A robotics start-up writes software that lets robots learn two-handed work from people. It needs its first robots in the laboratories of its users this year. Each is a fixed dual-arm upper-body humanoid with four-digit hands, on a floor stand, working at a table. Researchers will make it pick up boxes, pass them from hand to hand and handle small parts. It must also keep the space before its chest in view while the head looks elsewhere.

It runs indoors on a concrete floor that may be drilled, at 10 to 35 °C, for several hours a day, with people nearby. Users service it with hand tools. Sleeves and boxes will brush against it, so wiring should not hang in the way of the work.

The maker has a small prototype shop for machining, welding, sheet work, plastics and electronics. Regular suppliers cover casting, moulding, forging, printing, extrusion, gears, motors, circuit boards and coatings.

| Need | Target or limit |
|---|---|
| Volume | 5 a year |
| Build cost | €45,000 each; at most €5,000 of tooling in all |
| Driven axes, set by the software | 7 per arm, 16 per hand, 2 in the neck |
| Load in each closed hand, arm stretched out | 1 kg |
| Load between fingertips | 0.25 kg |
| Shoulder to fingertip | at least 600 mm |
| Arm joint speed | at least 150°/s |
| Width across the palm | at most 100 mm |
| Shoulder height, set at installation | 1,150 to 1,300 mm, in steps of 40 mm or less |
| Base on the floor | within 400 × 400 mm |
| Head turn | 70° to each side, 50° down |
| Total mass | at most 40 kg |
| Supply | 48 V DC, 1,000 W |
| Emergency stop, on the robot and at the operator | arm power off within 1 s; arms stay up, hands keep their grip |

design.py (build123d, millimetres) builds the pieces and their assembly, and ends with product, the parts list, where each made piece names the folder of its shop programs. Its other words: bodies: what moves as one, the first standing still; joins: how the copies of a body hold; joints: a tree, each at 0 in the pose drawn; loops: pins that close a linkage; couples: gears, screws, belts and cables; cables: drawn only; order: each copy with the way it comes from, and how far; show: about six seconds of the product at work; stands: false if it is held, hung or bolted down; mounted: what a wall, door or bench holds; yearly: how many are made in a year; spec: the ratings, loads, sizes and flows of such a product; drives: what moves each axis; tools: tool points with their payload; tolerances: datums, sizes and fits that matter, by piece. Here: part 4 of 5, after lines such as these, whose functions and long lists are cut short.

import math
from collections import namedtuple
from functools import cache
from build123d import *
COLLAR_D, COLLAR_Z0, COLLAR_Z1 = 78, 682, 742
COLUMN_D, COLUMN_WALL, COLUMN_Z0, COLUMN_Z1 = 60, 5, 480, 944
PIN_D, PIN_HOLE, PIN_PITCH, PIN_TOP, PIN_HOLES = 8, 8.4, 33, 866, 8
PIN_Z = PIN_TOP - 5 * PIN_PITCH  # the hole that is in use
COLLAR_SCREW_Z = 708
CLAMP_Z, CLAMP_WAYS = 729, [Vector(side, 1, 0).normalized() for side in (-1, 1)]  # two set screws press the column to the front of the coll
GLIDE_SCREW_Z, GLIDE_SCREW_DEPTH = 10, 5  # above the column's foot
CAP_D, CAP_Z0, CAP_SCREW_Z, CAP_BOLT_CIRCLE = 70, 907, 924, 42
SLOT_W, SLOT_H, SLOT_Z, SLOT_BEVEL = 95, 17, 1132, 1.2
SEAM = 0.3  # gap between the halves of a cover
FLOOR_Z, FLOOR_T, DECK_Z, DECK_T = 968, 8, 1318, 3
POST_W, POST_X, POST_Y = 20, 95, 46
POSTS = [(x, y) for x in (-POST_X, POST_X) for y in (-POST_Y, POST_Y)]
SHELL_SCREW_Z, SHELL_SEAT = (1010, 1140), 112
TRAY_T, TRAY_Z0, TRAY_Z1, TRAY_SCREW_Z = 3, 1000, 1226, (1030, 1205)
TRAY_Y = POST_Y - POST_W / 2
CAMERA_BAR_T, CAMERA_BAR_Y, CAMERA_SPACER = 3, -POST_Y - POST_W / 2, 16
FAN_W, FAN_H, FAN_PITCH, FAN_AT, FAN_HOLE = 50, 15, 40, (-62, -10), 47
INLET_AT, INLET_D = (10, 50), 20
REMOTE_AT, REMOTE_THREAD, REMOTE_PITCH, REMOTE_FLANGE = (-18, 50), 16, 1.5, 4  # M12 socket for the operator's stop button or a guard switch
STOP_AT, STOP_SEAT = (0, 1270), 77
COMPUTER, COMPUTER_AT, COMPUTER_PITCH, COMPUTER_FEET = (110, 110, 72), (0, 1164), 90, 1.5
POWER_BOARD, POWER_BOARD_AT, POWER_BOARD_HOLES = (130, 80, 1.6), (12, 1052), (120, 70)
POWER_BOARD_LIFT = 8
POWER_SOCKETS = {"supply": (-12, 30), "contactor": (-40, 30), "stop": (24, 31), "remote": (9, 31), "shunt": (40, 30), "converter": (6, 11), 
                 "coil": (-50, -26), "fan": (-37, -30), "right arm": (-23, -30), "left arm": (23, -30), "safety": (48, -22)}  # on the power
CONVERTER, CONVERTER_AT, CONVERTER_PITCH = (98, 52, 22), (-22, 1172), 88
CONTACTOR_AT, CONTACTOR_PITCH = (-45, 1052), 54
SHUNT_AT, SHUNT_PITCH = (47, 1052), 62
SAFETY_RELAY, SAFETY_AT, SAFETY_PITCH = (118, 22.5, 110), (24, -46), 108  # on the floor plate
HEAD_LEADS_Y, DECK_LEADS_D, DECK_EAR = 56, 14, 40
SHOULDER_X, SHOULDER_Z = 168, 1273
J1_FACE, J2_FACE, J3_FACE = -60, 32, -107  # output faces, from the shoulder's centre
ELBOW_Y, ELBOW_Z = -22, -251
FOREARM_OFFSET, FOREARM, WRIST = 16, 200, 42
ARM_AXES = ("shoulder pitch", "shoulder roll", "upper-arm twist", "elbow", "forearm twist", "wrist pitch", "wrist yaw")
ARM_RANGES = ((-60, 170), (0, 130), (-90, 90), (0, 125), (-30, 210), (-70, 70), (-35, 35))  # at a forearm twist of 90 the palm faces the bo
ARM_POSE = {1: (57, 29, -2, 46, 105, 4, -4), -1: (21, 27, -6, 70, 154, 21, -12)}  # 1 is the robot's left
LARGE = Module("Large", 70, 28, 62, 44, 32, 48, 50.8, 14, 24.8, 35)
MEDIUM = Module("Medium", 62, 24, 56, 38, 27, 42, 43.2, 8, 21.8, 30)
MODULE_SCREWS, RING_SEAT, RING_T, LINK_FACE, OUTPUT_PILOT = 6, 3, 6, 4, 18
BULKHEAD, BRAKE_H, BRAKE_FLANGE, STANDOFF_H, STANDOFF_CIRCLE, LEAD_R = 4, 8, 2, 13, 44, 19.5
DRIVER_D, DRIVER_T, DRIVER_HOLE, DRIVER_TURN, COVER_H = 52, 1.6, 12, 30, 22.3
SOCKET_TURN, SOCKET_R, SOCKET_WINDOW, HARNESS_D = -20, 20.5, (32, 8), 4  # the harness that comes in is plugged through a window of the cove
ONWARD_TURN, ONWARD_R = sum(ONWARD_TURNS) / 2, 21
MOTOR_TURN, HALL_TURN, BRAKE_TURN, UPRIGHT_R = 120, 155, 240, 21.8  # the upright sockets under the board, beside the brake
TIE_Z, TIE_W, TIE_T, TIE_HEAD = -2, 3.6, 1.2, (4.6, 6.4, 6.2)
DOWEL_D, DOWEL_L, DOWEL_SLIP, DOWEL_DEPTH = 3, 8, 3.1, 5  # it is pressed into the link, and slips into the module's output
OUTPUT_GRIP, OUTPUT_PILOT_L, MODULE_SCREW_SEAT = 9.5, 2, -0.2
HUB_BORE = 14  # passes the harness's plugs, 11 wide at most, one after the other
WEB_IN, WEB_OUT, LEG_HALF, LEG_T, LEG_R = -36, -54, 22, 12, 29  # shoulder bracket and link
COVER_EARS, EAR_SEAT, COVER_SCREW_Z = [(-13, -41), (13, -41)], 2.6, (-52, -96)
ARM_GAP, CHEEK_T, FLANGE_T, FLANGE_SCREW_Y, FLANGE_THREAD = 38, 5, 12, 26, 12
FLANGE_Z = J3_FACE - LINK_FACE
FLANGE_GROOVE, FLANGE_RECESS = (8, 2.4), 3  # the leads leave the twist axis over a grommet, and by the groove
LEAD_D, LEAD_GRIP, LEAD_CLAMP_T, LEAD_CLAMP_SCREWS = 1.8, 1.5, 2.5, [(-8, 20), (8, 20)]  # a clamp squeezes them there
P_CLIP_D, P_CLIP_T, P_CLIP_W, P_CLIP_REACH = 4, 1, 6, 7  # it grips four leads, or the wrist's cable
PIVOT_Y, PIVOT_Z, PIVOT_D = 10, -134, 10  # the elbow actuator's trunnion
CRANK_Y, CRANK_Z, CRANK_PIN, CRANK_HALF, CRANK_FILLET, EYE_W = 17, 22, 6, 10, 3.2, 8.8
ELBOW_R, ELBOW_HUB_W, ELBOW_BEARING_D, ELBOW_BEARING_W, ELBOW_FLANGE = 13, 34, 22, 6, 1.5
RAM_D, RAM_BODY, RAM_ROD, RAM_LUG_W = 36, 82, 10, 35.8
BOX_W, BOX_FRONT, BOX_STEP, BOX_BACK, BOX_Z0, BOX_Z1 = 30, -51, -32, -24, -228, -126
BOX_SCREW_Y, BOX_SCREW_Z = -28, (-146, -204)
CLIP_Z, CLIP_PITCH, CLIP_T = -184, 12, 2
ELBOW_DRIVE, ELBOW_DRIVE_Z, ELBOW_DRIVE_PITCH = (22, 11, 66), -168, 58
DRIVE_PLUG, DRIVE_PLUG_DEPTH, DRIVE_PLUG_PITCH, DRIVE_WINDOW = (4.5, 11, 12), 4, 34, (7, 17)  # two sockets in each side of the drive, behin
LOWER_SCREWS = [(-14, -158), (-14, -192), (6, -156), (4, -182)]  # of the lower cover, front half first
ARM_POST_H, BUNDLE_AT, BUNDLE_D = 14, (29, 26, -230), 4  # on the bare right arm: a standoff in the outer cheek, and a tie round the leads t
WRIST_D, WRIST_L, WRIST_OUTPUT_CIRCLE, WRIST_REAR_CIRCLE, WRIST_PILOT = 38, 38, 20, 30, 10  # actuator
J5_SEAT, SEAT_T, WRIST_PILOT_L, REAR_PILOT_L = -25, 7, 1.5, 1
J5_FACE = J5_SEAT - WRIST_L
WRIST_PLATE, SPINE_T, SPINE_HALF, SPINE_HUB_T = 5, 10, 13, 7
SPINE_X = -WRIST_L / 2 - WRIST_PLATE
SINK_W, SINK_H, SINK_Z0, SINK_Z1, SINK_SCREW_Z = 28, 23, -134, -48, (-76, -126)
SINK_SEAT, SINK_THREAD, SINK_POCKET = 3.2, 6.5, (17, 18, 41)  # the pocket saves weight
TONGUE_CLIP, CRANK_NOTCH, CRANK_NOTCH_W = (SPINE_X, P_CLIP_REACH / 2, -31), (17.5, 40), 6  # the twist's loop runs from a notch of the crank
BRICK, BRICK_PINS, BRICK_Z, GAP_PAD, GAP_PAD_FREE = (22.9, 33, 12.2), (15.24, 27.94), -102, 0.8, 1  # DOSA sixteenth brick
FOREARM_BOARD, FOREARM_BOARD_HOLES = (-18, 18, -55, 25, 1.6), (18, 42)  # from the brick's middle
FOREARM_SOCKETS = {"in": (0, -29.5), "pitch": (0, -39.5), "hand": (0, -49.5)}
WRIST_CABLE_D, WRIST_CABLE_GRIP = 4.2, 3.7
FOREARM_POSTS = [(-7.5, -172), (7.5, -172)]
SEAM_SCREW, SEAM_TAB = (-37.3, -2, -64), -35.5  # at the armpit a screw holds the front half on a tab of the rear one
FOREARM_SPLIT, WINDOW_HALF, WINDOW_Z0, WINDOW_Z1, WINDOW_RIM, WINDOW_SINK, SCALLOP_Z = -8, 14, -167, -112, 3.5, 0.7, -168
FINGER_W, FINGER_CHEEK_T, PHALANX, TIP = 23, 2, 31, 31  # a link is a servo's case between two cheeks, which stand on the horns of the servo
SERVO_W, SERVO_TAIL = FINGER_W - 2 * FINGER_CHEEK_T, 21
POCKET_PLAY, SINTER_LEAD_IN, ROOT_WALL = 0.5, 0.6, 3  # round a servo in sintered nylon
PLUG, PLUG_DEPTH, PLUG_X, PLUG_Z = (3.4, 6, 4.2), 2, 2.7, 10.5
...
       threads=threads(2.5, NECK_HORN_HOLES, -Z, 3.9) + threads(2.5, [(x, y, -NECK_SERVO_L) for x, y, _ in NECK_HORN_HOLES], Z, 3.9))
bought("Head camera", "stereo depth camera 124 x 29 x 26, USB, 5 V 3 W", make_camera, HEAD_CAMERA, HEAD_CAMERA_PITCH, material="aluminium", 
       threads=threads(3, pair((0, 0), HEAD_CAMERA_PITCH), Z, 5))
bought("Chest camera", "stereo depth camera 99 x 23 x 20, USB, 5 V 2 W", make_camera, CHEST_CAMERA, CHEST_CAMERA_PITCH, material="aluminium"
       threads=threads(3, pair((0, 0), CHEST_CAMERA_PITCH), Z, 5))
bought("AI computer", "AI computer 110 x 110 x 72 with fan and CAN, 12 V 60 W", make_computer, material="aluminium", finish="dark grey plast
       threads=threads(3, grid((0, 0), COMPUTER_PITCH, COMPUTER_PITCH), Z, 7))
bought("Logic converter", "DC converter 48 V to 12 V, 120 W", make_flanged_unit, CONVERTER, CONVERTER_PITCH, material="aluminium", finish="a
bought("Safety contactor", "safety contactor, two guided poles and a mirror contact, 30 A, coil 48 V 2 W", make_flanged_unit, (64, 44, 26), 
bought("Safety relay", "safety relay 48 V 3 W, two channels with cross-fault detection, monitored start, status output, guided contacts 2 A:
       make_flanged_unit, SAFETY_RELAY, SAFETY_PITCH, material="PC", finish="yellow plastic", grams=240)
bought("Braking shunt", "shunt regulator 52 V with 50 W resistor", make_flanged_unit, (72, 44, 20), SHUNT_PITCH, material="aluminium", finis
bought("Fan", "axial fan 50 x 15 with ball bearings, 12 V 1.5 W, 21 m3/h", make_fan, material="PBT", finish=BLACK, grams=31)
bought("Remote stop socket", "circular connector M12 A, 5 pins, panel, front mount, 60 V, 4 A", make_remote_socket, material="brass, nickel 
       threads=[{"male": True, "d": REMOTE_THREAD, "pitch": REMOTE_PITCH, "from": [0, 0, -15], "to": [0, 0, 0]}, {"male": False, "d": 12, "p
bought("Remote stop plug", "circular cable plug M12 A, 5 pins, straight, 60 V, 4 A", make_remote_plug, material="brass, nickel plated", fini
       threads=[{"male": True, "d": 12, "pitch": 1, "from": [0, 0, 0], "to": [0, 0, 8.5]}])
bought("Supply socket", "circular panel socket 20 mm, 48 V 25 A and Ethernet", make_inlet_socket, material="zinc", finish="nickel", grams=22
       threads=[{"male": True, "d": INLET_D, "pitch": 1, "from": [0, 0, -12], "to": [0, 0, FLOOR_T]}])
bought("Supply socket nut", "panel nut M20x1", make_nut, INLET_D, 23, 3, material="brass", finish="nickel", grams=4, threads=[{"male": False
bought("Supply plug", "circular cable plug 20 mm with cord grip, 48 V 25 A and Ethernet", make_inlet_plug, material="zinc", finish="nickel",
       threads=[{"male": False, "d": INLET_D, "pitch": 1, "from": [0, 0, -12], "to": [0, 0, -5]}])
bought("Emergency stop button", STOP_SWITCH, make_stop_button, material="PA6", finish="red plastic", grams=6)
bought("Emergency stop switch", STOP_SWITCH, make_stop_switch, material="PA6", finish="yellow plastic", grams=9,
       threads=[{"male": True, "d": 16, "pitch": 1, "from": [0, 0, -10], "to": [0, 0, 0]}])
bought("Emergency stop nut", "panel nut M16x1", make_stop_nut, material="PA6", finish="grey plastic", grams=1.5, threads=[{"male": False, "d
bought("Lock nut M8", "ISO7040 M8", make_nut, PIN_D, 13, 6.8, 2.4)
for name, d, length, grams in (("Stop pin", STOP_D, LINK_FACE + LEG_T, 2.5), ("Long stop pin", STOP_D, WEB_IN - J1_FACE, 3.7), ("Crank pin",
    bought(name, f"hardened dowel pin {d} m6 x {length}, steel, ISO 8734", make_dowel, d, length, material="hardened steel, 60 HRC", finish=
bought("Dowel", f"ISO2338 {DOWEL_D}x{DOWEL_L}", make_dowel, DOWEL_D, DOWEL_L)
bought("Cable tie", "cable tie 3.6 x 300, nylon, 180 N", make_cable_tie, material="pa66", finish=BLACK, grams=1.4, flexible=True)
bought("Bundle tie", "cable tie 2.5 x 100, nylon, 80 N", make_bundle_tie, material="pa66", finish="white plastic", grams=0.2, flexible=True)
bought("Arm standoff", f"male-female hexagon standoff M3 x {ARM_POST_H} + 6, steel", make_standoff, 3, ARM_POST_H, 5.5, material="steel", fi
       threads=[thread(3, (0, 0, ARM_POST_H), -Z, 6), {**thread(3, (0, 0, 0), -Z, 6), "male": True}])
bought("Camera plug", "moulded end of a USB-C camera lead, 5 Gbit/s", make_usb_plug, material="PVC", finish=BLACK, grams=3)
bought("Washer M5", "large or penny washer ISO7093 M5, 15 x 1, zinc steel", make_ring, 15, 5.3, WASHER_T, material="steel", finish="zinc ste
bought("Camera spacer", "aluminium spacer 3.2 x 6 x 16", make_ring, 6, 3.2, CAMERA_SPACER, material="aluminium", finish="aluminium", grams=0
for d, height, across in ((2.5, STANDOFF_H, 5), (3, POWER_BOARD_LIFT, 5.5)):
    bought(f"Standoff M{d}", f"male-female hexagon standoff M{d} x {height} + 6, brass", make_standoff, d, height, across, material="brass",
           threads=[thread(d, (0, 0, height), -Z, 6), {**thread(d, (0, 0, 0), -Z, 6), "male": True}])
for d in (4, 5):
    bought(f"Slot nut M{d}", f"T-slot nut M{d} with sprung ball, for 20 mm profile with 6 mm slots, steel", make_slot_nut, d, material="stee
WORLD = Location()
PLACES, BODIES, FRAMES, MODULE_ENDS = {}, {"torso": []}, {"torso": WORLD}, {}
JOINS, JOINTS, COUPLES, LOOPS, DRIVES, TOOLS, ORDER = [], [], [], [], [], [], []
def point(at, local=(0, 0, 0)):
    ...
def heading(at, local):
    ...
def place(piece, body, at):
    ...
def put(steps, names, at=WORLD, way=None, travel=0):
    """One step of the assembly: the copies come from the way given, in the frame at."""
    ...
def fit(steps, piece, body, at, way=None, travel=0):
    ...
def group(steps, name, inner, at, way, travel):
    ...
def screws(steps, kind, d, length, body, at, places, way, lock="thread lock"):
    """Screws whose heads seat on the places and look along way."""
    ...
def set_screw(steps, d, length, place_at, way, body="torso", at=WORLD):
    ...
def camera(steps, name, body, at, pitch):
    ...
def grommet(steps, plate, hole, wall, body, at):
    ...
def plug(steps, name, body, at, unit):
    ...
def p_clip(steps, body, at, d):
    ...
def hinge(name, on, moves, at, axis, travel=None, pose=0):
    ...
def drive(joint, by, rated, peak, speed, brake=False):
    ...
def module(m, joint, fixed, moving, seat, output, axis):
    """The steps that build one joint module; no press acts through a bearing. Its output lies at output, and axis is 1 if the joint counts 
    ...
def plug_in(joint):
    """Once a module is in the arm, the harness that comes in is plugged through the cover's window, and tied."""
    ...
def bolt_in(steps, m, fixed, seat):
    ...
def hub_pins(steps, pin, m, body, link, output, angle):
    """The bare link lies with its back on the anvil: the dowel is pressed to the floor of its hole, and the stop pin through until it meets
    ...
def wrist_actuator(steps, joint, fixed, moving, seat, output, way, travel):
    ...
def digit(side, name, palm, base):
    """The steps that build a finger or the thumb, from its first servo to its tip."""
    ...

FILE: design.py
def hand(side, wrist, at):
    """The steps that build a hand round its yaw actuator."""
    label, steps = SIDES[side].lower(), []
    body = f"{label} palm"
    palm = fit(steps, f"{SIDES[side]} palm", body, at)
    inner, plate = [], at * PALM_PLATE_AT
    for x, z in PALM_EARS:
        JOINS.append([fit(steps, "Palm insert", body, at * frame((x, PALM_BACK - PALM_PLATE_T, z), Y), Z, 10), palm, "press"])
    fit(inner, "Palm plate", body, plate)
    wrist_actuator(inner, f"{label} wrist yaw", body, f"{label} wrist", at * J7_FRAME, wrist * J7_OUTPUT, Z, 10)
    screws(inner, "ISO10642", 3, 8, body, plate, [(*p, 0) for p in PALM_PLATE_SCREWS[:4]], -Z)
    group(steps, f"{label} yaw actuator", inner, at, Y, 45)
    screws(steps, "ISO10642", 3, 8, body, plate, [(*p, 0) for p in PALM_EARS], -Z)
    roots = {name: Pos(side * x, y, z) for name, (x, y, z) in FINGER_ROOTS.items()}
    roots["thumb"] = Pos((side - 1) * THUMB_ROOT[0], 0, 0) * THUMB_FRAME
    for name, root in roots.items():
        FRAMES[f"{label} {name} root"] = at * root
        group(steps, f"{label} {name}", digit(side, name, body, at * root), at * root, -Z, 45)
        screws(steps, "ISO10642", 2, 6, body, at * root * root_seat(name), [(SERVO_W / 2 + ROOT_WALL, *p) for p in SIDE_SCREWS], X)
    board = at * frame(HUB_BOARD_AT, Y, X)
    fit(steps, "Hand board", body, board, Z, 12)
    screws(steps, "TAPPING", 2.2, 6.5, body, board, [(*p, HUB_BOARD[2]) for p in HUB_BOARD_HOLES], Z)
    fit(steps, f"{SIDES[side]} hand back cover", body, at, Y, 10)
    screws(steps, "TAPPING", 2.2, 6.5, body, at, [(side * x, PALM_BACK + BACK_COVER_T - 2, z) for x, z in BACK_SCREWS], Y)
    TOOLS.append({"on": palm, "at": point(at, (0, -45, -90)), "payload_kg": 1})  # in the closed hand
    return steps


def arm_frames(side):
    q = ARM_POSE[side]
    moves = (Rot(X=-q[0]), Rot(Y=-side * q[1]), Rot(Z=-side * q[2]), Pos(0, ELBOW_Y, ELBOW_Z) * Rot(X=-q[3]), Pos(0, FOREARM_OFFSET, 0) * Rot(Z=-side * q[4]),
             Pos(0, 0, -FOREARM) * Rot(X=-q[5]), Pos(0, 0, -WRIST) * Rot(Y=-side * q[6]))
    frames = [Pos(side * SHOULDER_X, 0, SHOULDER_Z)]
    for move in moves:
        frames.append(frames[-1] * move)
    return frames


def ram_pose(bend):
    """The elbow actuator's length between its pins, and its lean, at a bend of the elbow."""
    pin = (Pos(0, ELBOW_Y, ELBOW_Z) * Rot(X=-bend) * Pos(0, CRANK_Y, CRANK_Z)).position - Vector(0, PIVOT_Y, PIVOT_Z)
    return pin.length, math.degrees(math.atan2(pin.Y, -pin.Z))


def bushes(steps, bush, body, at, width, eye):
    for way in (1, -1):
        JOINS.append([fit(steps, bush, body, at * frame((way * width / 2, 0, 0), X * way), Z, 12), eye, "press"])


def arm_names(side):
    label = SIDES[side].lower()
    links = ["torso", *(f"{label} {link}" for link in ("shoulder bracket", "shoulder", "upper arm", "elbow link", "forearm", "wrist", "palm"))]
    return label, links, [f"{label} {axis}" for axis in ARM_AXES]


def bracket_frame(side):
    """The right arm's shoulder bracket is the left one's, turned over."""
    return arm_frames(side)[1] * Rot(Y=0 if side > 0 else 180)


def spine_frame(side):
    """The right forearm is the left one, turned half round."""
    return arm_frames(side)[5] * Rot(Z=0 if side > 0 else 180)


def cable_post(side):
    """The corner of the forearm board at which a second standoff anchors the wrist's cable."""
    return FOREARM_STANDOFFS[0 if side > 0 else 2]


def shoulder_drive(side):
    (label, links, joints), steps = arm_names(side), []
    seat, output = arm_frames(side)[0] * frame((side * J1_FACE, 0, 0), X * side, -Z), bracket_frame(side) * J1_OUTPUT
    fit(steps, "Shoulder plate", "torso", seat)
    inner = module(LARGE, joints[0], "torso", links[1], seat, output, -side)
    group(steps, f"{joints[0]} module", inner, seat, -Z, 10)
    bolt_in(steps, LARGE, "torso", seat)
    group(ORDER, f"{label} shoulder plate", steps, seat, Z, 95)
    screws(ORDER, "ISO4762", 5, 10, "torso", seat, [(*p, PLATE_T - RING_SEAT - PLATE_SEAT) for p in PLATE_SCREWS], Z)
    plug_in(joints[0])

def arm(side):
    (label, links, joints), f, q = arm_names(side), arm_frames(side), ARM_POSE[side]
    FRAMES.update(zip(links[1:], f[1:]))
    for k, axis in enumerate((-X, Y * -side, Z * -side, -X, Z * -side, -X, Y * -side)):
        hinge(joints[k], links[k], links[k + 1], f[k + 1], axis, ARM_RANGES[k], q[k])

    steps, bracket_at = [], bracket_frame(side)
    output = bracket_at * J1_OUTPUT
    bracket = hub_pins(steps, "Long stop pin", LARGE, links[1], fit(steps, "Shoulder bracket", links[1], bracket_at), output, -side * J1_STOP)
    grommet(steps, bracket, HUB_BORE, HARNESS_FLOOR - J1_FACE + OUTPUT_PILOT_L, links[1], output * Pos(0, 0, HARNESS_FLOOR - J1_FACE))
    group(ORDER, f"{label} shoulder bracket", steps, output, Z, 15)
    screws(ORDER, "ISO4762", 4, 16, links[1], output, output_circle(LARGE, OUTPUT_GRIP), Z)

    # shoulder roll and upper-arm twist
    seat, output = bracket_at * J2_SEAT, f[2] * J2_OUTPUT
    inner = module(LARGE, joints[1], links[1], links[2], seat * Rot(Z=180), output, -side)
    group(ORDER, f"{joints[1]} module", inner, seat, -Z, 60)
    bolt_in(ORDER, LARGE, links[1], seat)
    plug_in(joints[1])
    steps, seat, twist = [], f[2] * J3_SEAT, f[3] * J3_SEAT
    link = hub_pins(steps, "Stop pin", LARGE, links[2], fit(steps, "Shoulder link", links[2], f[2]), output, -side * J2_STOP)
    grommet(steps, link, HUB_BORE, LINK_FACE + LEG_T + OUTPUT_PILOT_L, links[2], output * Pos(0, 0, LINK_FACE + LEG_T))
    inner = module(MEDIUM, joints[2], links[2], links[3], seat, twist, side)
    group(steps, f"{joints[2]} module", inner, seat, -Z, 12)
    bolt_in(steps, MEDIUM, links[2], seat)
    group(ORDER, f"{label} shoulder link", steps, output, Z, 90)
    screws(ORDER, "ISO4762", 4, 16, links[2], output, output_circle(LARGE, OUTPUT_GRIP), Z)
    plug_in(joints[2])
    steps = []
    flange = hub_pins(steps, "Stop pin", MEDIUM, links[3], fit(steps, "Twist flange", links[3], f[3]), twist, 0)
    for p in FLANGE_DOWELS:
        JOINS.append([fit(steps, "Dowel", links[3], f[3] * frame(((ARM_GAP - DOWEL_L) / 2, *p), X), Z, 10), flange, "press"])
    grommet(steps, flange, HUB_BORE, FLANGE_T, links[3], twist * Pos(0, 0, LINK_FACE + FLANGE_T - FLANGE_RECESS))
    group(ORDER, f"{label} twist flange", steps, twist, Z, 15)
    screws(ORDER, "ISO4762", 4, 16, links[3], twist, output_circle(MEDIUM, OUTPUT_GRIP), Z)
    under = f[3] * Pos(0, 0, FLANGE_Z - FLANGE_T)
    fit(ORDER, "Lead clamp", links[3], under, -Z, 8)
    screws(ORDER, "ISO7380", 2.5, 8, links[3], under, [(*p, -LEAD_CLAMP_T) for p in LEAD_CLAMP_SCREWS], -Z)
    fit(ORDER, f"{SIDES[side]} shoulder front cover", links[2], f[2], -Y, 65)
    screws(ORDER, "TAPPING", 2.9, 9.5, links[2], f[2], [(*p, J3_FACE - RING_T + RING_SEAT + EAR_SEAT) for p in COVER_EARS], -Z)
    fit(ORDER, f"{SIDES[side]} shoulder rear cover", links[2], f[2], Y, 60)
    screws(ORDER, "ISO4762", 3, 12, links[2], f[2], [(0, REAR_COVER_SEAT, z) for z in COVER_SCREW_Z], Y)
    screws(ORDER, "TAPPING", 2.2, 6.5, links[2], f[2], [(side * SEAM_SCREW[0], *SEAM_SCREW[1:])], -X * side)

    # upper arm and elbow: one cheek with both pins, then what lies between the cheeks, then the other
    def cheek(way):
        if way > 0:
            steps = []
            plate = fit(steps, "Upper-arm cheek", links[3], f[3] * frame((ARM_GAP / 2, 0, 0), X, Y))
            JOINS.append([fit(steps, "Trunnion pin", links[3], f[3] * frame((CHEEK_X, PIVOT_Y, PIVOT_Z), X), Z, 55), plate, "press"])
            group(ORDER, f"{label} first cheek", steps, f[3], X, 50)
        else:
            fit(ORDER, "Upper-arm cheek", links[3], f[3] * frame((-CHEEK_X, 0, 0), X, Y), -Z, 50)
        screws(ORDER, "ISO7380", 6, 14, links[3], f[3], [(way * CHEEK_X, *p) for p in FLANGE_SCREWS], X * way)

    def box_screws(way):
        screws(ORDER, "ISO7380", 3, 10, links[3], f[3], [(way * CHEEK_X, BOX_SCREW_Y, z) for z in BOX_SCREW_Z], X * way)

    cheek(1)
    fit(ORDER, "Pivot pin", links[3], f[3] * frame((CHEEK_X, ELBOW_Y, ELBOW_Z), X), Z, 55)
    steps = []
    fit(steps, "Driver box", links[3], f[3])
    elbow_drive = fit(steps, "Elbow servo drive", links[3], f[3] * Pos(0, BOX_POCKET, ELBOW_DRIVE_Z) * Rot(Y=0 if side > 0 else 180), Y, 25)
    screws(steps, "ISO4762", 2, 6, links[3], f[3], [(x, y + 3, z) for x, y, z in BOX_DRIVE_SCREWS], Y)
    if side > 0:
        fit(steps, "Cover clip", links[3], f[3] * frame((0, BOX_FRONT, CLIP_Z), -Y, X), Z, 6)
        screws(steps, "ISO4762", 2.5, 8, links[3], f[3], [(x, y - CLIP_T, z) for x, y, z in BOX_CLIP_SCREWS], -Y)
    group(ORDER, f"{label} driver box", steps, f[3], -X, 20)
    box_screws(1)
    steps, (length, lean) = [], ram_pose(q[3])
    case, rod, ram_at = f"{label} elbow actuator", f"{label} elbow rod", f[3] * Pos(0, PIVOT_Y, PIVOT_Z) * Rot(X=lean)
    FRAMES[case] = ram_at
    crank = fit(steps, "Elbow crank", links[4], f[4])
    for way, join in ((1, "press"), (-1, "glue")):
        at = f[4] * frame((way * ELBOW_HUB_W / 2, 0, 0), X * way)
        JOINS.append([put(steps, [place("Elbow bearing outer ring", links[4], at), place("Elbow bearing inner ring", links[3], at)], at, Z, 10), crank, join])
        if way > 0:
            fit(steps, "Elbow spacer", links[3], f[4] * frame((-SPACER_L / 2, 0, 0), X), -Z, 35)
    spine_at = spine_frame(side)
    wrist_actuator(steps, joints[4], links[4], links[5], f[4] * frame((0, FOREARM_OFFSET, J5_FACE), -Z, X), spine_at * frame((0, 0, J5_FACE), -Z, X), Z, 10)
    screws(steps, "ISO4762", 3, 12, links[4], f[4], CRANK_SCREWS, Z)
    inner, eye_at = [], ram_at * Pos(0, 0, -length)
    ram = [place("Elbow actuator case", case, ram_at), place("Elbow actuator rod", rod, eye_at)]
    put(inner, ram)
    bushes(inner, "Trunnion bush", case, ram_at, RAM_LUG_W, ram[0])
    bushes(inner, "Rod eye bush", rod, eye_at, EYE_W, ram[1])
    group(steps, case, inner, ram_at, Z, 30)
    JOINS.append([fit(steps, "Crank pin", links[4], f[4] * frame((-CRANK_HALF, CRANK_Y, CRANK_Z), X), Z, 25), crank, "press"])
    group(ORDER, f"{label} elbow", steps, f[3], -X, 48)
    cheek(-1)
    box_screws(-1)
    for pin_l, y, z in ((ELBOW_PIN_L, ELBOW_Y, ELBOW_Z), (TRUNNION_PIN_L, PIVOT_Y, PIVOT_Z)):
        seat = min(-CHEEK_X, CHEEK_X - pin_l)
        fit(ORDER, "Washer M5", links[3], f[3] * frame((seat, y, z), -X), Z, 8)
        screws(ORDER, "ISO7380", 5, 10, links[3], f[3], [(seat - WASHER_T, y, z)], -X)
    for z, outer, hole in zip(DRIVE_PLUG_Z, ("Drive plug", "Encoder plug")[::side], LOWER_SCREWS):  # the drive is plugged from outside, once the arm is closed
        for name, way in ((outer, side), ("Drive plug", -side)):
            plug(ORDER, name, links[3], f[3] * frame((way * ELBOW_DRIVE[0] / 2, DRIVE_PLUG_Y, z), X * way, Y), elbow_drive)
        p_clip(ORDER, links[3], f[3] * frame((-side * CHEEK_X, *hole), -X * side, Z), 3)
    JOINTS.append({"name": f"{label} elbow actuator swing", "type": "hinge", "on": links[3], "moves": case, "at": point(ram_at), "axis": heading(ram_at, X)})
    JOINTS.append({"name": f"{label} elbow rod", "type": "slide", "on": case, "moves": rod, "at": point(ram_at), "axis": heading(ram_at, -Z)})
    LOOPS.append({"between": [rod, links[4]], "at": point(f[4], (0, CRANK_Y, CRANK_Z)), "axis": heading(f[4], X)})
    drive(joints[3], ram, 12, 30, 180, brake=True)

    # forearm, wrist and hand
    steps = []
    spine = fit(steps, "Forearm spine", links[5], spine_at)
    fit(steps, "Converter sink", links[5], spine_at, -X, 10)
    screws(steps, "ISO4762", 3, 12, links[5], spine_at, [(SPINE_X + SPINE_T - SINK_SEAT, 0, z) for z in SINK_SCREW_Z], X)
    group(ORDER, f"{label} forearm spine", steps, spine_at, -Z, 45)
    screws(ORDER, "ISO4762", 3, 12, links[5], spine_at, [(x, y, J5_FACE - SPINE_HUB_T) for x, y, _ in WRIST_OUTPUT], -Z)
    steps, seat, top = [], spine_at * BRICK_SEAT, STANDOFF_H + FOREARM_BOARD[4]
    JOINS.append([fit(ORDER, "Thermal pad", links[5], seat, Z, 10), spine, "glue"])
    put(ORDER, [place("Standoff M2.5", links[5], seat * Pos(*p)) for p in FOREARM_STANDOFFS], seat, Z, 10)
    board = fit(steps, "Forearm board", links[5], seat * Pos(0, 0, STANDOFF_H))
    JOINS.append([fit(steps, "Hand converter", links[5], seat * Pos(0, 0, GAP_PAD), -Z, 8), board, "solder"])
    group(ORDER, f"{label} converter", steps, seat, Z, 20)
    screws(ORDER, "ISO7380", 2.5, 6, links[5], seat, [(*p, top) for p in FOREARM_STANDOFFS if p != cable_post(side)], Z)
    fit(ORDER, "Standoff M2.5", links[5], seat * Pos(*cable_post(side), top), Z, 10)
    p_clip(ORDER, links[5], seat * Pos(*cable_post(side), top + STANDOFF_H) * Rot(Z=180 if side > 0 else 0), 2.5)
    p_clip(ORDER, links[5], spine_at * frame(TONGUE_CLIP, -X, -Y), 3)
    seat, output = spine_at * Pos(0, 0, -FOREARM) * J6_FRAME, f[6] * Rot(Z=0 if side > 0 else 180) * J6_OUTPUT
    wrist_actuator(ORDER, joints[5], links[5], links[6], seat, output, Z, 10)
    screws(ORDER, "ISO10642", 3, 10, links[5], seat, [(x, y, -WRIST_L - WRIST_PLATE) for x, y, _ in WRIST_REAR], -Z)
    fit(ORDER, f"{SIDES[side]} wrist bracket", links[6], f[6], X * side, 50)
    screws(ORDER, "ISO10642", 3, 10, links[6], output, [(x, y, WRIST_PLATE) for x, y, _ in WRIST_OUTPUT], Z)
    ORDER.append({"group": f"{label} hand", "steps": hand(side, f[6], f[7])})
    ORDER.append({"put": [f"@{label} hand"], "path": [heading(f[7], Y * 2), heading(f[7], -Z * 60)]})
    screws(ORDER, "ISO10642", 3, 10, links[6], f[6] * J7_OUTPUT, [(x, y, WRIST_PLATE) for x, y, _ in WRIST_OUTPUT], Z)

    # covers
    fit(ORDER, "Forearm spine cover", links[5], spine_at, -X, 45)
    fit(ORDER, "Forearm window cover", links[5], spine_at, X, 50)
    screws(ORDER, "TAPPING", 2.9, 19, links[5], spine_at, [(FOREARM_SEAT, *p) for p in FOREARM_POSTS], -X)
    screws(ORDER, "TAPPING", 2.9, 9.5, links[5], spine_at, [(FOREARM_SPLIT + SEAM / 2 - 3, *p) for p in FOREARM_LUGS], -X)
    if side > 0:
        for half, way, places in (("front", -Y, LOWER_SCREWS[:2]), ("rear", Y, LOWER_SCREWS[2:])):
            fit(ORDER, f"Upper-arm {half} cover", links[3], f[3], way, 55)
            screws(ORDER, "ISO4762", 3, 8, links[3], f[3], [(LOWER_SEAT, *p) for p in places], X)
    else:
        fit(ORDER, "Arm standoff", links[3], f[3] * frame((-CHEEK_X, *LOWER_SCREWS[1]), -X), Z, 8)
        ORDER.append({"put": [place("Bundle tie", links[3], f[3] * Pos(BUNDLE_AT))], "in_place": "tied"})


def stand():
    base, tube = fit(ORDER, "Base plate", "torso", WORLD), fit(ORDER, "Socket tube", "torso", WORLD, Z, 20)
    steps = []
    fit(steps, "Column", "torso", WORLD)
    fit(steps, "Column glide", "torso", Pos(0, 0, COLUMN_Z0), -Z, 30)
    for way in (X, -X):
        set_screw(steps, 4, 10, way * (COLUMN_D / 2 - 0.2) + Z * (COLUMN_Z0 + GLIDE_SCREW_Z), way)
    group(ORDER, "column", steps, WORLD, Z, 270)
    fit(ORDER, "Column collar", "torso", WORLD, Z, 280)
    for way in (X, -X):
        screws(ORDER, "ISO7380", 3, 8, "torso", WORLD, [way * COLLAR_D / 2 + Z * COLLAR_SCREW_Z], way)
    screws(ORDER, "ISO4762", PIN_D, 90, "torso", WORLD, [(0, -COLLAR_D / 2, PIN_Z)], -Y)  # moved to another hole, it sets the height in steps; that slide is not listed as a joint
    fit(ORDER, "Lock nut M8", "torso", frame((0, COLLAR_D / 2, PIN_Z), Y), Z, 15)
    for way in CLAMP_WAYS:
        set_screw(ORDER, 8, 8, way * (COLUMN_D / 2 + 8) + Z * CLAMP_Z, way)
    fit(ORDER, "Column cap", "torso", WORLD, Z, 45)
    for way in (X, Y, -X, -Y):
        screws(ORDER, "ISO7380", 5, 10, "torso", WORLD, [way * CAP_D / 2 + Z * CAP_SCREW_Z], way)
    JOINS.append([tube, base, "weld"])  # painted after welding; the floor's four anchors keep the robot from tipping


TRAY_AT = frame((0, TRAY_Y, 0), -Y, X)
FLOOR_TOP = FLOOR_Z + FLOOR_T


def frame_posts(y, heights):
    """The front or rear pair of posts, with their slot nuts; those that face forward lie at the heights given."""
    feet = pair((0, y), 2 * POST_X)
    put(ORDER, [place("Frame post", "torso", Pos(*p, FLOOR_TOP)) for p in feet], WORLD, Z, 10)
    screws(ORDER, "ISO7380", 5, 20, "torso", WORLD, [(*p, FLOOR_Z) for p in feet], -Z)
    outward = lambda z: [frame((side * (POST_X + POST_W / 2), y, z), X * side, Z) for side in (-1, 1)]
    forward = lambda z: [frame((x, y - POST_W / 2, z), -Y, Z) for x, _ in feet]
    for d, nuts in (*((4, outward(z)) for z in SHELL_SCREW_Z), *((5, outward(SHOULDER_Z - down)) for down, _ in PLATE_SCREWS[::-2]), *((4, forward(z)) for z in heights)):
        put(ORDER, [place(f"Slot nut M{d}", "torso", at) for at in nuts], WORLD, Z, DECK_Z + 10 - nuts[0].position.Z)


def torso():
    fit(ORDER, "Floor plate", "torso", Pos(0, 0, FLOOR_Z), Z, 10)
    screws(ORDER, "ISO4762", 8, 25, "torso", WORLD, circle_of(CAP_BOLT_CIRCLE, 4, 45, FLOOR_TOP), Z)
    inlet = Pos(*INLET_AT, FLOOR_Z)
    fit(ORDER, "Supply socket", "torso", inlet, Z, 25)
    fit(ORDER, "Supply socket nut", "torso", inlet * Pos(0, 0, -3), -Z, 15)
    fit(ORDER, "Supply plug", "torso", inlet, -Z, 15)
    remote = frame((*REMOTE_AT, FLOOR_Z), -Z)
    fit(ORDER, "Remote stop socket", "torso", remote, Z, 22)
    fit(ORDER, "Remote stop plug", "torso", remote * Pos(0, 0, REMOTE_FLANGE - 8.5), Z, 12)
    fit(ORDER, "Fan", "torso", Pos(*FAN_AT, FLOOR_TOP), Z, 10)
    screws(ORDER, "ISO4762", 4, 22, "torso", WORLD, [(*p, FLOOR_TOP + FAN_H) for p in grid(FAN_AT, FAN_PITCH, FAN_PITCH)], Z)
    frame_posts(POST_Y, TRAY_SCREW_Z)

    steps = []
    fit(steps, "Electronics tray", "torso", TRAY_AT)
    fit(steps, "AI computer", "torso", TRAY_AT * Pos(*COMPUTER_AT, TRAY_T), Z, 10)
    screws(steps, "ISO7380", 3, 8, "torso", TRAY_AT, grid(COMPUTER_AT, COMPUTER_PITCH, COMPUTER_PITCH), -Z)
    lugs = grid(POWER_BOARD_AT, *POWER_BOARD_HOLES)
    put(steps, [place("Standoff M3", "torso", TRAY_AT * Pos(*p, TRAY_T)) for p in lugs], TRAY_AT, Z, 10)
    fit(steps, "Power board", "torso", TRAY_AT * Pos(*POWER_BOARD_AT, TRAY_T + POWER_BOARD_LIFT), Z, 10)
    screws(steps, "ISO7380", 3, 6, "torso", TRAY_AT, [(*p, TRAY_T + POWER_BOARD_LIFT + POWER_BOARD[2]) for p in lugs], Z)
    for unit, at, pitch in (("Logic converter", CONVERTER_AT, CONVERTER_PITCH), ("Safety contactor", CONTACTOR_AT, CONTACTOR_PITCH), ("Braking shunt", SHUNT_AT, SHUNT_PITCH)):
        fit(steps, unit, "torso", TRAY_AT * Pos(*at) * Rot(Y=180), Z, 10)
        screws(steps, "ISO7380", 3, 6, "torso", TRAY_AT, [(*p, -UNIT_LUG) for p in pair(at, pitch)], -Z)
    group(ORDER, "electronics", steps, WORLD, -Y, 60)
    screws(ORDER, "ISO7380", 4, 8, "torso", TRAY_AT, [(*p, TRAY_T) for p in TRAY_SCREWS], Z)
    fit(ORDER, "Safety relay", "torso", Pos(*SAFETY_AT, FLOOR_TOP), Z, 10)
    screws(ORDER, "ISO7380", 3, 8, "torso", WORLD, [(*p, FLOOR_TOP + UNIT_LUG) for p in pair(SAFETY_AT, SAFETY_PITCH)], Z, "nylon patch")  # a liquid would crack its polycarbonate case
    frame_posts(-POST_Y, [SLOT_Z])  # only now, as they stand in the way of the driver for the tray's screws

    steps, bar = [], frame((0, CAMERA_BAR_Y, SLOT_Z), -Y, X)
    fit(steps, "Camera bar", "torso", bar)
    put(steps, [place("Camera spacer", "torso", bar * Pos(*p, CAMERA_BAR_T)) for p in pair((0, 0), CHEST_CAMERA_PITCH)], bar, Z, 10)
    camera(steps, "Chest camera", "torso", bar * Pos(0, 0, CAMERA_BAR_T + CAMERA_SPACER), CHEST_CAMERA_PITCH)
    screws(steps, "ISO4762", 3, 22, "torso", bar, pair((0, 0), CHEST_CAMERA_PITCH), -Z)
    group(ORDER, "chest camera", steps, bar, Z, 10)
    screws(ORDER, "ISO7380", 4, 8, "torso", bar, [(*p, CAMERA_BAR_T) for p in pair((0, 0), 2 * POST_X)], Z)


def head():
    yaw = FRAMES["neck"] = Pos(0, 0, NECK_Z) * Rot(Z=-NECK_POSE[0])
    at = FRAMES["head"] = yaw * Rot(X=NECK_POSE[1])
    steps = []
    grommet(steps, fit(steps, "Deck plate", "torso", Pos(0, 0, DECK_Z)), DECK_LEADS_D, DECK_T, "torso", Pos(0, HEAD_LEADS_Y, DECK_Z + DECK_T))
    unit = [place("Neck servo case", "torso", Pos(0, 0, NECK_Z + FORK_Z)), place("Neck servo horn", "neck", yaw * Pos(0, 0, FORK_Z))]
    put(steps, unit, WORLD, -Z, 10)
    screws(steps, "ISO10642", 2.5, 8, "torso", WORLD, [(*p, DECK_Z + DECK_T) for p in NECK_SERVO_HOLES], Z)
    group(ORDER, "deck", steps, WORLD, Z, 50)
    screws(ORDER, "ISO7380", 5, 12, "torso", WORLD, [(*p, DECK_Z + DECK_T) for p in POSTS], Z)
    hinge("neck yaw", "torso", "neck", yaw, -Z, NECK_RANGES[0], NECK_POSE[0])
    drive("neck yaw", unit, 1.2, 4, 120)
    fit(ORDER, "Neck fork", "neck", yaw, Z, 10)
    screws(ORDER, "ISO7380", 2.5, 5, "neck", yaw, [(x, y, FORK_Z + FORK_T) for x, y, _ in NECK_HORN_HOLES], Z)

    steps, horn = [], frame((NECK_SERVO_L / 2, 0, 0), X, Y)
    fit(steps, "Head hood", "head", at)
    inner, floor = [], HEAD_FLOOR + HEAD_WALL
    fit(inner, "Camera bracket", "head", at)
    camera(inner, "Head camera", "head", at * frame((0, HEAD_CAMERA_Y, HEAD_Z), -Y, X), HEAD_CAMERA_PITCH)
    screws(inner, "ISO7380", 3, 6, "head", at, [(x, HEAD_CAMERA_Y + BRACKET_T, z) for x, z in pair((0, HEAD_Z), HEAD_CAMERA_PITCH)], Y)
    group(steps, "head camera", inner, at, -Y, 140)
    fit(steps, "Neck", "head", at, -Z, 10)
    screws(steps, "ISO4762", 3, 10, "head", at, [(*p, HEAD_FLOOR - NECK_FLANGE) for p in HEAD_SCREWS], -Z)
    fit(steps, "Head bezel", "head", at, -Y, 25)
    screws(steps, "TAPPING", 2.9, 9.5, "head", at, [(*p, HEAD_FLOOR) for p in BEZEL_SCREWS], -Z)
    unit = [place("Neck servo case", "head", at * horn), place("Neck servo horn", "neck", yaw * horn)]
    put(steps, unit, at, -Z, 35)
    screws(steps, "ISO7380", 2.5, 8, "head", at, [(NECK_HALF, *p) for p in NECK_SERVO_HOLES], X)
    group(ORDER, "head", steps, WORLD, Z, 50)
    for way in (1, -1):
        screws(ORDER, "ISO7380", 2.5, 5, "neck", yaw, [(way * (NECK_SERVO_L / 2 + FORK_T), y, z) for y, z, _ in NECK_HORN_HOLES], X * way)
    hinge("neck pitch", "neck", "head", yaw, X, NECK_RANGES[1], NECK_POSE[1])
    drive("neck pitch", unit, 1.2, 4, 120)


def shells():
    steps, button = [], frame((STOP_AT[0], STOP_SEAT, STOP_AT[1]), Y)
    fit(steps, "Back shell", "torso", WORLD)
    unit = [place("Emergency stop switch", "torso", button), place("Emergency stop button", "stop button", button)]
    put(steps, unit, button, Z, 35)
    JOINTS.append({"name": "emergency stop", "type": "slide", "on": "torso", "moves": "stop button", "at": point(button), "axis": heading(button, -Z), "range": [0, 4], "holds_by": unit})
    fit(steps, "Emergency stop nut", "torso", button, -Z, 30)
    group(ORDER, "back", steps, WORLD, Y, 90)
    fit(ORDER, "Chest shell", "torso", WORLD, -Y, 110)
    for side in SIDES:
        screws(ORDER, "ISO7380", 4, 12, "torso", WORLD, [(side * SHELL_SEAT, y, z) for y in (-POST_Y, POST_Y) for z in SHELL_SCREW_Z], X * side)


stand()
torso()
head()
for side in SIDES:
    shoulder_drive(side)
shells()
for side in SIDES:
    arm(side)


# ================================================================ cables
CABLES = []
RED, DARK, PALE, SLEEVED = "#a8232b rubber", "black rubber", "#e8e6e0 rubber", "#8d9094 rubber"
CORES = {-1.5: RED, -0.5: DARK, 0.5: "#6b1f28 rubber", 1.5: PALE}  # by their places side by side: 48 V, return, held 48 V, and the CAN pair with the run line


def on(body, *places, side=1, at=None):
    """Stops of a cable on a body, in its own frame; side -1 mirrors them."""
    return [(body, Vector(point(at or FRAMES[body], (side * x, y, z)))) for x, y, z in places]


def cable(d, finish, *runs):
    stops = [stop for run in runs for stop in run]
    chords = [(b - a).normalized() for (_, a), (_, b) in zip(stops, stops[1:])]
    ways = [(u + v).normalized() for u, v in zip(chords[:1] + chords, chords + chords[-1:])]
    CABLES.append({"d": d, "finish": finish, "through": [[body, [round(v, 2) for v in p], [round(v, 3) for v in way]] for (body, p), way in zip(stops, ways)]})


def plugged(name, across=0, up=0):
    """The last two stops of a lead that ends on the power board."""
    x, z = map(sum, zip(POWER_BOARD_AT, POWER_SOCKETS[name], (across, up)))
    face = TRAY_Y - TRAY_T - POWER_BOARD_LIFT - POWER_BOARD[2]
    return (x, face - 18, z), (x, face, z)


def forearm_socket(name, across=0):
    """The same for the forearm board."""
    u, v = FOREARM_SOCKETS[name]
    return [point(BRICK_SEAT, (u + across, v, STANDOFF_H + FOREARM_BOARD[4] + up)) for up in (7, 0)]


def onward(joint, *stops):
    body, end, _ = MODULE_ENDS[joint]
    return on(body, *stops, at=end * Rot(Z=ONWARD_TURN))


def arch(k):
    """A core's way from its plug on a driver board, over the guide's lip and into the tube."""
    top, deep = BOARD_Z - DRIVER_T, 0.8 if abs(k) > 1 else -0.6
    return [(17.5, math.copysign(3.2, k) + 2 * k, top - 1), (12, 2.3 * k, top - 3.2), (6.5, 1.9 * k, top - 5), (deep + 1.6, 1.8 * k, top - 3.2), (deep, math.copysign(0.3, k) + 1.3 * k, top + 1)]


def torso_cables():
    x, y = INLET_AT
    hanging = [(30, 62, 790), (70, 84, 690), (130, 130, 400), (150, 200, 90), (160, 320, 6), (165, 480, 6)]
    cable(11, SLEEVED, on("torso", (x, y, FLOOR_Z - 44), (x + 1, y + 2, 880), *hanging))
    u, v = REMOTE_AT
    cable(4, SLEEVED, on("torso", (u, v, FLOOR_Z - 50.5), (u + 2, v + 2, 890), (2, 60, 845), *((a - 7, b + 5, c) for a, b, c in hanging)))  # to the operator's stop button, which stands by the supply
    cable(4, DARK, on("torso", (u, v, FLOOR_Z + 19), (u + 1, v - 1, 1002), (-9, 45, 1022), (-7.5, 44, 1050), (-7, 45, 1088), (-7, 35, 1102), (-7, 12, 1102), (-3, -6, 1103), (10, -14, 1099), (20, -7, 1087), *plugged("remote")))
    for k, colour in ((-2, RED), (2, DARK)):
        cable(3.4, colour, on("torso", (x + k, y, FLOOR_Z + 17), (x + k - 2, y + 1, 1005), (k, 52, 1050), (k, 50, 1088), (k, 35, 1101), (k, 10, 1101), (1.8 * k, -4, 1092), *plugged("supply", 1.8 * k)))
        cable(3.4, colour, on("torso", (-45 + 2 * k, 49, 1071), (-43 + 2 * k, 49, 1088), (-30 + k, 35, 1101), (-28 + k, 10, 1101), (-28 + 1.8 * k, -4, 1092), *plugged("contactor", 1.8 * k)))
        cable(2.4, colour, on("torso", (47 + 2 * k, 46, 1071), (48 + 2 * k, 46, 1090), (52 + k, 35, 1101), (52 + k, 10, 1101), (52 + k, -1, 1092), *plugged("shunt", 1.25 * k)))
        cable(2.2, colour, on("torso", (k, STOP_SEAT - 28, STOP_AT[1]), (k, 42, 1266), (12 + k, 42, 1250), (36 + k, 46, 1215), (38 + k, 46, 1125), (36 + k, 35, 1102), (36 + k, 10, 1101), (36 + k, 0, 1092),
                              *plugged("stop", up=0.75 * k)))  # a pair for each channel
        cable(1.2, colour, on("torso", (FAN_AT[0] + FAN_W / 2, FAN_AT[1] + 14 + k / 2, FLOOR_TOP + 12), (-28, 4 + k / 2, 992), (-25 + k / 2, 0, 1010), *plugged("fan", up=-0.75 * k)))
    cable(4, DARK, on("torso", (-18, 47, 1149), (-14, 47, 1125), (-12, 44, 1109), (-12, 33, 1101), (-13, 8, 1100), (-12, -10, 1084), (8, -8, 1066), *plugged("converter")))  # 48 V out, 12 V back
    cable(4, DARK, on("torso", (-41, 49, 1033), (-41, 49, 1010), (-41, 38, 995), (-41, 24, 995), (-39, 10, 1004), (-38, 0, 1014), *plugged("coil")))  # coil and mirror contact
    cable(5, DARK, on("torso", (SAFETY_AT[0] + 4, SAFETY_AT[1] + SAFETY_RELAY[1] / 2 - 3, FLOOR_TOP + SAFETY_RELAY[2] / 2), (29, -26, 1031), (46, -11, 1034), *plugged("safety")))
    for side, name in ((1, "computer"), (-1, "buses")):
        cable(4, DARK, on("torso", (side * 49, 19, 1137), (side * 62, 19, 1134), (side * 68, 10, 1117), (12 + side * 57, -4, 1080), *plugged(name)))
    cable(4, PALE, on("torso", (x, y + 4, FLOOR_Z + 17), (x - 1, y + 6, 1005), (x - 3, 60, 1050), (x - 1, 58, 1085), (18, 46, 1100), (24, 33, 1101), (50, 22, 1101), (72, 19, 1118), (76, 20, 1155), (64, 19, 1172), (49, 19, 1173)))  # Ethernet
    usb, grip = usb_socket(CHEST_CAMERA_PITCH), CAMERA_BAR_Y - CAMERA_BAR_T - CAMERA_SPACER + USB_GRIP[2]
    cable(4, DARK, on("torso", (usb, grip, SLOT_Z), (usb + 2.6, grip + 6.4, SLOT_Z), (usb + 9, grip + 9, SLOT_Z + 0.5), (30, -44, SLOT_Z + 7), (50, -44, SLOT_Z + 20), (67, -34, 1156), (72, -10, 1156), (70, 12, 1155), (60, 19, 1155), (49, 19, 1155)))  # chest camera
    cable(2.4, DARK, on("torso", (-15, 35, 1290), (-28, 42, 1275), (-50, 38, 1240), (-76, 27, 1215), (-79, 22, 1130), (-68, 6, 1066), (-54, -1, 1044), *plugged("neck")))
    cable(2.4, DARK, on("torso", (-3, 46, 1296), (-3, 53, 1302), (-3, HEAD_LEADS_Y, 1320), (-4, HEAD_LEADS_Y + 1, 1345), (-4, 56, 1386)),
          on("head", (-3, 56, 60), (-3, 34, 65), (-3, 22, 66), (-2, 6, 63), (0, 0, 53), (0, 0, NECK_SERVO_TAIL)))  # and on to the pitch servo
    cable(4, DARK, on("torso", (-49, 19, 1191), (-60, 19, 1193), (-65, 22, 1210), (-56, 34, 1234), (-32, 54, 1262), (-8, 58, 1295), (2.5, HEAD_LEADS_Y, 1320), (3, HEAD_LEADS_Y + 1, 1345), (3, 58, 1388)),
          on("head", (3, 58, 62), (3, 34, 66), (3, 21, 67), (2, 6, 78), (0, 0, 105), (0, 0, 135), (8, -16, 153), (28, -40, HEAD_Z), *((usb_socket(HEAD_CAMERA_PITCH), HEAD_CAMERA_Y + USB_GRIP[2] + out, HEAD_Z) for out in (8, 0))))  # head camera


def module_cables():
    for body, end, _ in MODULE_ENDS.values():
        leaving = lambda y, *more: on(body, (21, y, BULKHEAD + 1), (21, y, -1), *more, at=end * Rot(Z=MOTOR_TURN))
        socket = lambda turn, *before: on(body, *before, (UPRIGHT_R, 0, BOARD_Z + 5), (UPRIGHT_R, 0, BOARD_Z), at=end * Rot(Z=turn))
        cable(3, RED, leaving(-1), socket(MOTOR_TURN))  # three phases
        cable(1.6, DARK, leaving(1.6, (20.8, 5, -4.6)), socket(HALL_TURN, (21.4, -3.5, -5.8)))
        cable(1.4, DARK, socket(BRAKE_TURN, (17.3, -6.6, -5), (20.8, -3, -6.2)))


def module_harness(side):
    """From the power board through the two shoulder axes. Each onward harness is a pair of plugs whose cores arch over the guide, and are sleeved from the tube on."""
    label, (torso, bracket, shoulder, *_), joints = arm_names(side)
    inward = lambda k, *more: on(MODULE_ENDS[joints[k]][0], *more, (TIED_R, 0, TIE_Z), (TIED_R, 0, BOARD_Z + 7), (SOCKET_R + 7.5, 0, BOARD_Z + 2.8), (SOCKET_R + 3, 0, BOARD_Z + 2), at=MODULE_ENDS[joints[k]][1] * Rot(Z=SOCKET_TURN))
    sleeve = [(0, 0, 0), (0, 0, 30)]
    for joint in joints[:2]:
        for k, colour in CORES.items():
            cable(1.4, colour, onward(joint, *arch(k), sleeve[0]))
    cable(HARNESS_D, DARK, on(torso, *plugged(f"{label} arm")[::-1], (12 + side * 40, -10, 1022), (side * 70, -18, 1060), (side * 74, -24, 1150), (side * 72, -14, 1210)), inward(0, (42, 0, 16), (TIED_R + 1, 0, 6)))
    cable(HARNESS_D, DARK, onward(joints[0], *sleeve), on(bracket, (-60, 0, 0), (-51, -0.3, 0), (-44, -5, 0), at=bracket_frame(side)), inward(1, (31.5, 9.5, 12), (TIED_R + 0.6, 1.5, 5)))
    cable(HARNESS_D, DARK, onward(joints[1], *sleeve), on(shoulder, (0, 42, 0), (1, 51, -2), (6, 55, -16), (10, 52, -40), (10, 51.5, -58), (9, 42, -70), (12, 34, -72), (22, 26, -73), (33, 5, -73), (26, -24, -74), side=side),
          on(shoulder, *[(-5, -36, -74)] * (side < 0)), inward(2, (TIED_R + 0.6, 0, 4)))

def elbow_cables(side):
    """Four leads run down the twist axis, so that they only twist there, and out under the flange's clamp to the elbow's drive. From its second socket they pass the elbow to the forearm's
    twist actuator, and go on from there in a loop, 115 long for the whole twist, to the forearm board. A clip takes the pull off each plug."""
    label, (*_, upper, elbow, forearm, _, _), joints = arm_names(side)
    bulge, groove, spine = side < 0, FLANGE_Z - FLANGE_T + FLANGE_GROOVE[1] - LEAD_D / 2, spine_frame(side)  # the right arm has no cover to keep them in
    plug_x, (high, low), (notch_x, notch_y, _) = ELBOW_DRIVE[0] / 2 + DRIVE_PLUG[2] - DRIVE_PLUG_DEPTH, DRIVE_PLUG_Z, point(CRANK_NOTCHES[0], (CRANK_NOTCH[0], 0, 0))
    for k, colour in CORES.items():
        a, b = (0.8 if abs(k) > 1 else -0.8), math.copysign(0.8, k)  # two by two in the clips
        clip_x, clip_y = -CHEEK_X - P_CLIP_H + a, LOWER_SCREWS[0][0]
        socket = lambda z: [(clip_x, clip_y + 4, z - b), (clip_x, clip_y - 4, z - b), (clip_x - 0.5, DRIVE_PLUG_Y + 7, z - 1.7 * k), (-plug_x - 2, DRIVE_PLUG_Y, z - 2 * k), (-plug_x, DRIVE_PLUG_Y, z - 2 * k)]
        notch = lambda way: [(way * notch_x + b, notch_y + a - 0.5, J5_SEAT), (way * (notch_x + 1) + b, notch_y + a + 0.8, J5_SEAT + SEAT_T)]
        down = onward(joints[2], *arch(k), (a, 1.4 * k, -5)) + on(upper, (1.4 * k, a, J3_FACE + 5), (1.8 * k, 1, groove + 5), (1.9 * k, 6.5, groove - 0.6), (1.9 * k, 16, groove), (1.9 * k, 25, groove), (1.9 * k, 32, groove - 0.3), side=side)
        if bulge:
            coming = [(-8 + 1.4 * k, 44 + 1.6 * k, -124), (-32 - 3 * k, 46 + 2 * k, -131), (-45 - 5 * k, 37 + 4 * k, -156), (-46 - 3 * k, 22 + 2 * k, -184 - 5 * k), (-35 - k, 8 - k, -166 - 3 * k)]
            tied = [(b - BUNDLE_AT[0], BUNDLE_AT[1] + a, BUNDLE_AT[2] + up) for up in (6, 0, -6)]
            going = [(-28 + a, 14, -181 - 2 * k), (-30 - 2 * k, 42 + 5 * k, -182 + 2 * k), (-35 - 3 * k, 42 + 6 * k, -205), *tied, (-24 + 1.5 * k, 22 + 2 * k, -262)]
        else:
            coming = [(-7 + 1.3 * k, 40 + 1.5 * k, -124), (-21, 36 + 1.4 * k, -132 - 1.4 * k), (-28.5, 17, -147 - 1.9 * k)]
            going = [(-27 + a, 2 - 1.4 * k, -192 - 1.4 * k), (-26.5, 9 - 1.9 * k, -210), (-24, 10 - 2 * k, -250)]
        cable(LEAD_D, colour, down, on(upper, *coming, *socket(high), side=side))
        cable(LEAD_D, colour, on(upper, *socket(low)[::-1], *going, side=side), on(elbow, (-19 + 2 * k, 50 - 2 * k, -2), (-18 + 1.8 * k, 39 + a, -11 + a), *notch(-1)[::-1], side=side))
        loop = [(10 + b, 39, -13 + a), (3 + k, 54 - k, -25), (9 + k, 60 - 1.5 * k, -40 + k), (23, 53 - 2 * k, -39), (31 - k, 40 - k, -24)] if bulge else \
               [(20 + b, 35, -13 - a), (26 + 1.8 * k, 45, -21), (23 + 1.5 * k, 54, -37 - k), (13, 62, -41 - 1.9 * k), (6 - 1.9 * k, 62, -28)]
        x, y, z = SPINE_X - P_CLIP_H + a, TONGUE_CLIP[1] - P_CLIP_REACH + b, TONGUE_CLIP[2]
        inside = [(x - 7, y, z + 11.5), (x, y, z + 3.5), (x, y, z - 3.5), (x + 1, y - 5, -42), (x + 7.5, y - 10.5, -49), (-12 + a, -20.5 + b, -59), (1, -21 + b, -67 + a), (9 + a, -11 + b, -79), (10 + a, b, -100), (12, 2 * k, -122)]
        cable(LEAD_D, colour, on(elbow, *notch(1), *loop, side=side), on(forearm, *inside, *forearm_socket("in", 2 * k), at=spine))

    # the actuator's own leads come round the back of the outer cheek, from near its trunnion, where it hardly moves
    ram, ends = f"{label} elbow actuator", lambda z: [(plug_x, DRIVE_PLUG_Y, z), (plug_x + 2, DRIVE_PLUG_Y, z)]
    motor = [*ends(low), (28, -29, -183), (26.5, -10, -172), (26.5, 14, -153)] if bulge else [*ends(high), (28, -29, -150), (27, -10, -147.5), (27, 14, -146.5)]
    encoder = [*ends(high), (30, -37, -156), (35, -30, -172), (32, -18, -184), (26, 6, -176)] if bulge else [*ends(low), (26.5, -32, -181), (25.5, -14, -171), (25.5, 10, -168)]
    cable(3, DARK, on(upper, *motor, (22.5, 31.5, -147), (10, 38, -146), side=side), on(ram, (1, RAM_D / 2 + 4, -12), (0, RAM_D / 2, -12), side=side))  # phases and brake
    cable(1.2, DARK, on(upper, *encoder, (21.5, 28, -161), (8, 34, -155), side=side), on(ram, (1, RAM_D / 2 + 3, -19), (0, RAM_D / 2, -19), side=side))


def wrist_cables(side):
    *_, forearm, wrist, palm = arm_names(side)[1]
    # One cable of six cores feeds the hand. It is clamped at both ends, and lies on the pitch actuator's barrel, inside the covers' edges; a bight in the forearm, of radius 16, gives and takes its 55 of travel.
    x, y, z = point(BRICK_SEAT * Pos(*cable_post(1)), (-P_CLIP_REACH, 0, 2 * STANDOFF_H + FOREARM_BOARD[4] + P_CLIP_H))
    apex, level, channel = -91 - ARM_POSE[side][5] / 5, HUB_BOARD_AT[1] + HUB_BOARD[2], PALM_BACK + WRIST_CABLE_D / 2
    bight = [(x, y + 4.5, z - 19), (x, y, z - 4), (x, y, z + 4), (x, y, apex + y), (x + 1, 0, apex), (x, -y, apex + y), (11, 19, -145), (3, 20, 24 - FOREARM)]
    cable(WRIST_CABLE_D, DARK, on(forearm, *forearm_socket("hand")[::-1], *bight, side=side), on(wrist, (1, 24, -7), side=side),
          on(palm, (0, channel, 4), (0, channel, -6), (0, channel, -19), (0, 21.4, -29), (0, 18.4, -37), (0, level + 2, HUB_BOARD_AT[2] - HUB_INLET[1] + 3)))
    coil = [(-11 + 10.5 * math.sin(k * math.pi / 2), 40 - 10.5 * math.cos(k * math.pi / 2), -168 - 0.8 * k) for k in range(1, 8)]  # what is spare of the pitch actuator's lead; both its ends are on the forearm
    cable(3, PALE, on(forearm, *forearm_socket("pitch")[::-1], (12, 7, -143), (5, 14, -155), (-3, 15, -165), (-3.5, 25, -171), *coil, (-12, 27, -174.5), (-10, 13, -175.5), (-10, 6.5, 18 - FOREARM), side=side))
    u, v = HUB_YAW
    cable(2.4, DARK, on(palm, (0, WRIST_L / 2 + 1, -9), (-1, 20.5, -16), (-3, 20.5, -26), (-7, 20, -36), (-6, 19.8, -46), (u, level + 2.6, HUB_BOARD_AT[2] - v + 6), (u, level + 1, HUB_BOARD_AT[2] - v + 3)))  # yaw actuator


def digit_cables(side):
    """Each digit's chain of leads (four cores of 0.14 mm2) goes from the hand board to its first servo, and from plug to plug over the backs of its links, where each run snakes sideways by the slack that its joint still needs."""
    label, (*_, palm), _ = arm_names(side)
    level, back, near = HUB_BOARD_AT[1] + HUB_BOARD[2], SERVO_W / 2 + PLUG[2] - PLUG_DEPTH, PLUG_Z - PHALANX
    for name, (u, v) in zip(("ring", "middle", "index", "thumb"), HUB_SOCKETS):
        links = [f"{label} {name} {'' if name == 'thumb' else 'finger '}{link}" for link in ("base", "proximal", "middle", "tip")]
        root = lambda *stops: on(palm, *stops, side=side * ROOT_SOCKETS[name], at=FRAMES[f"{label} {name} root"])
        x, z = math.copysign(FINGER_PITCH / 2, u) + (u - math.copysign(24, u)) / 3, abs(u) / 3 - 42
        runs = on(palm, (u, level + 1, HUB_BOARD_AT[2] - v + 2), (u, level + 1.4, -38.5), ((u + 2 * x) / 3, level + 0.3, z), (x, 7, z), side=side)
        if name == "thumb":
            cable(1.6, DARK, runs, root((back + 3.5, -PLUG_X - 3, PLUG_Z), (back, -PLUG_X, PLUG_Z)))
            runs = root((back, PLUG_X, PLUG_Z), (back + 5.5, PLUG_X - 2.5, PLUG_Z)) + on(palm, (13.5, 4, -29), (14, 13, -31.5), (21, 18.5, -29), (THUMB_LEAD_X, 19.5, -21), (THUMB_LEAD_X, 19.5, -10),
                                                                                       (THUMB_LEAD_X + 1, 14, -4.5), (THUMB_ROOT[0] - 1, 0, -4), (*THUMB_ROOT[:2], -4), side=side)
        else:
            cable(1.6, DARK, runs, root((back + 2.4, -PLUG_X, PLUG_Z + 4.5), (back, -PLUG_X, PLUG_Z)))
            runs = root((back, PLUG_X, PLUG_Z), (back + 2.2, PLUG_X - 1, PLUG_Z - 4), (back + 1, -1, 0)) + on(links[0], (back + 0.5, 3.5, -8), (back - 1, back + 1.5, -15.5), side=side * ROOT_SOCKETS[name])
        for link, after, bend in zip(links, links[1:], HAND_POSE[side][name][1:]):
            snake = 10.5 * math.sqrt(1 - bend / BEND_RANGE[1])
            cable(1.6, DARK, runs, on(link, (PLUG_X, back + 2.2, near + 2), (PLUG_X, back, near)))
            runs = on(link, (-PLUG_X, back, near), (-PLUG_X, back + 2.2, near - 2), (-snake, back + 1, 2 - PHALANX)) + on(after, (snake, back + 1, -9))
        cable(1.6, DARK, runs, on(links[3], (1, PAD_BACK + 3, -16), (0, PAD_BACK, -17)))  # the fingertip's sensor


torso_cables()
module_cables()
for side in SIDES:
    module_harness(side)
    elbow_cables(side)
    wrist_cables(side)
    digit_cables(side)


def copies(piece):
    maker, sizes, _ = PIECES[piece]
    shape = maker(*sizes)
    return [at * shape for at in PLACES[piece]]


if __name__ == "__main__":
    assembly = Compound(children=[
        *copies("Base plate"),  # Base plate
        *copies("Socket tube"),  # Socket tube
        *copies("Column collar"),  # Column collar
        *copies("Column"),  # Column
        *copies("Column glide"),  # Column glide
        *copies("Column cap"),  # Column cap
        *copies("Frame post"),  # Frame post
        *copies("Floor plate"),  # Floor plate
        *copies("Deck plate"),  # Deck plate
        *copies("Electronics tray"),  # Electronics tray
        *copies("Camera bar"),  # Camera bar
        *copies("Power board"),  # Power board
        *copies("Chest shell"),  # Chest shell
        *copies("Back shell"),  # Back shell
        *copies("Driver board"),  # Driver board
        *copies("Module cover"),  # Module cover
        *copies("Tube guide"),  # Tube guide
        *copies("Shoulder plate"),  # Shoulder plate
        *copies("Shoulder bracket"),  # Shoulder bracket
        *copies("Shoulder link"),  # Shoulder link
        *copies("Twist flange"),  # Twist flange
        *copies("Lead clamp"),  # Lead clamp
        *copies("Upper-arm cheek"),  # Upper-arm cheek
        *copies("Pivot pin"),  # Pivot pin
        *copies("Trunnion pin"),  # Trunnion pin
        *copies("Elbow spacer"),  # Elbow spacer
        *copies("Driver box"),  # Driver box
        *copies("Cover clip"),  # Cover clip
        *copies("Elbow crank"),  # Elbow crank
        *copies("Upper-arm front cover"),  # Upper-arm front cover
        *copies("Upper-arm rear cover"),  # Upper-arm rear cover
        *copies("Forearm spine"),  # Forearm spine
        *copies("Converter sink"),  # Converter sink
        *copies("Forearm board"),  # Forearm board
        *copies("Forearm window cover"),  # Forearm window cover
        *copies("Forearm spine cover"),  # Forearm spine cover
        *copies("Finger knuckle cheek"),  # Finger knuckle cheek
        *copies("Finger link cheek"),  # Finger link cheek
        *copies("Finger tip"),  # Finger tip
        *copies("Palm plate"),  # Palm plate
        *copies("Hand board"),  # Hand board
        *copies("Neck fork"),  # Neck fork
        *copies("Neck"),  # Neck
        *copies("Head hood"),  # Head hood
        *copies("Head bezel"),  # Head bezel
        *copies("Camera bracket"),  # Camera bracket
        *copies("Left shoulder front cover"),  # Left shoulder front cover
        *copies("Left shoulder rear cover"),  # Left shoulder rear cover
        *copies("Left wrist bracket"),  # Left wrist bracket
        *copies("Left palm"),  # Left palm
        *copies("Left hand back cover"),  # Left hand back cover
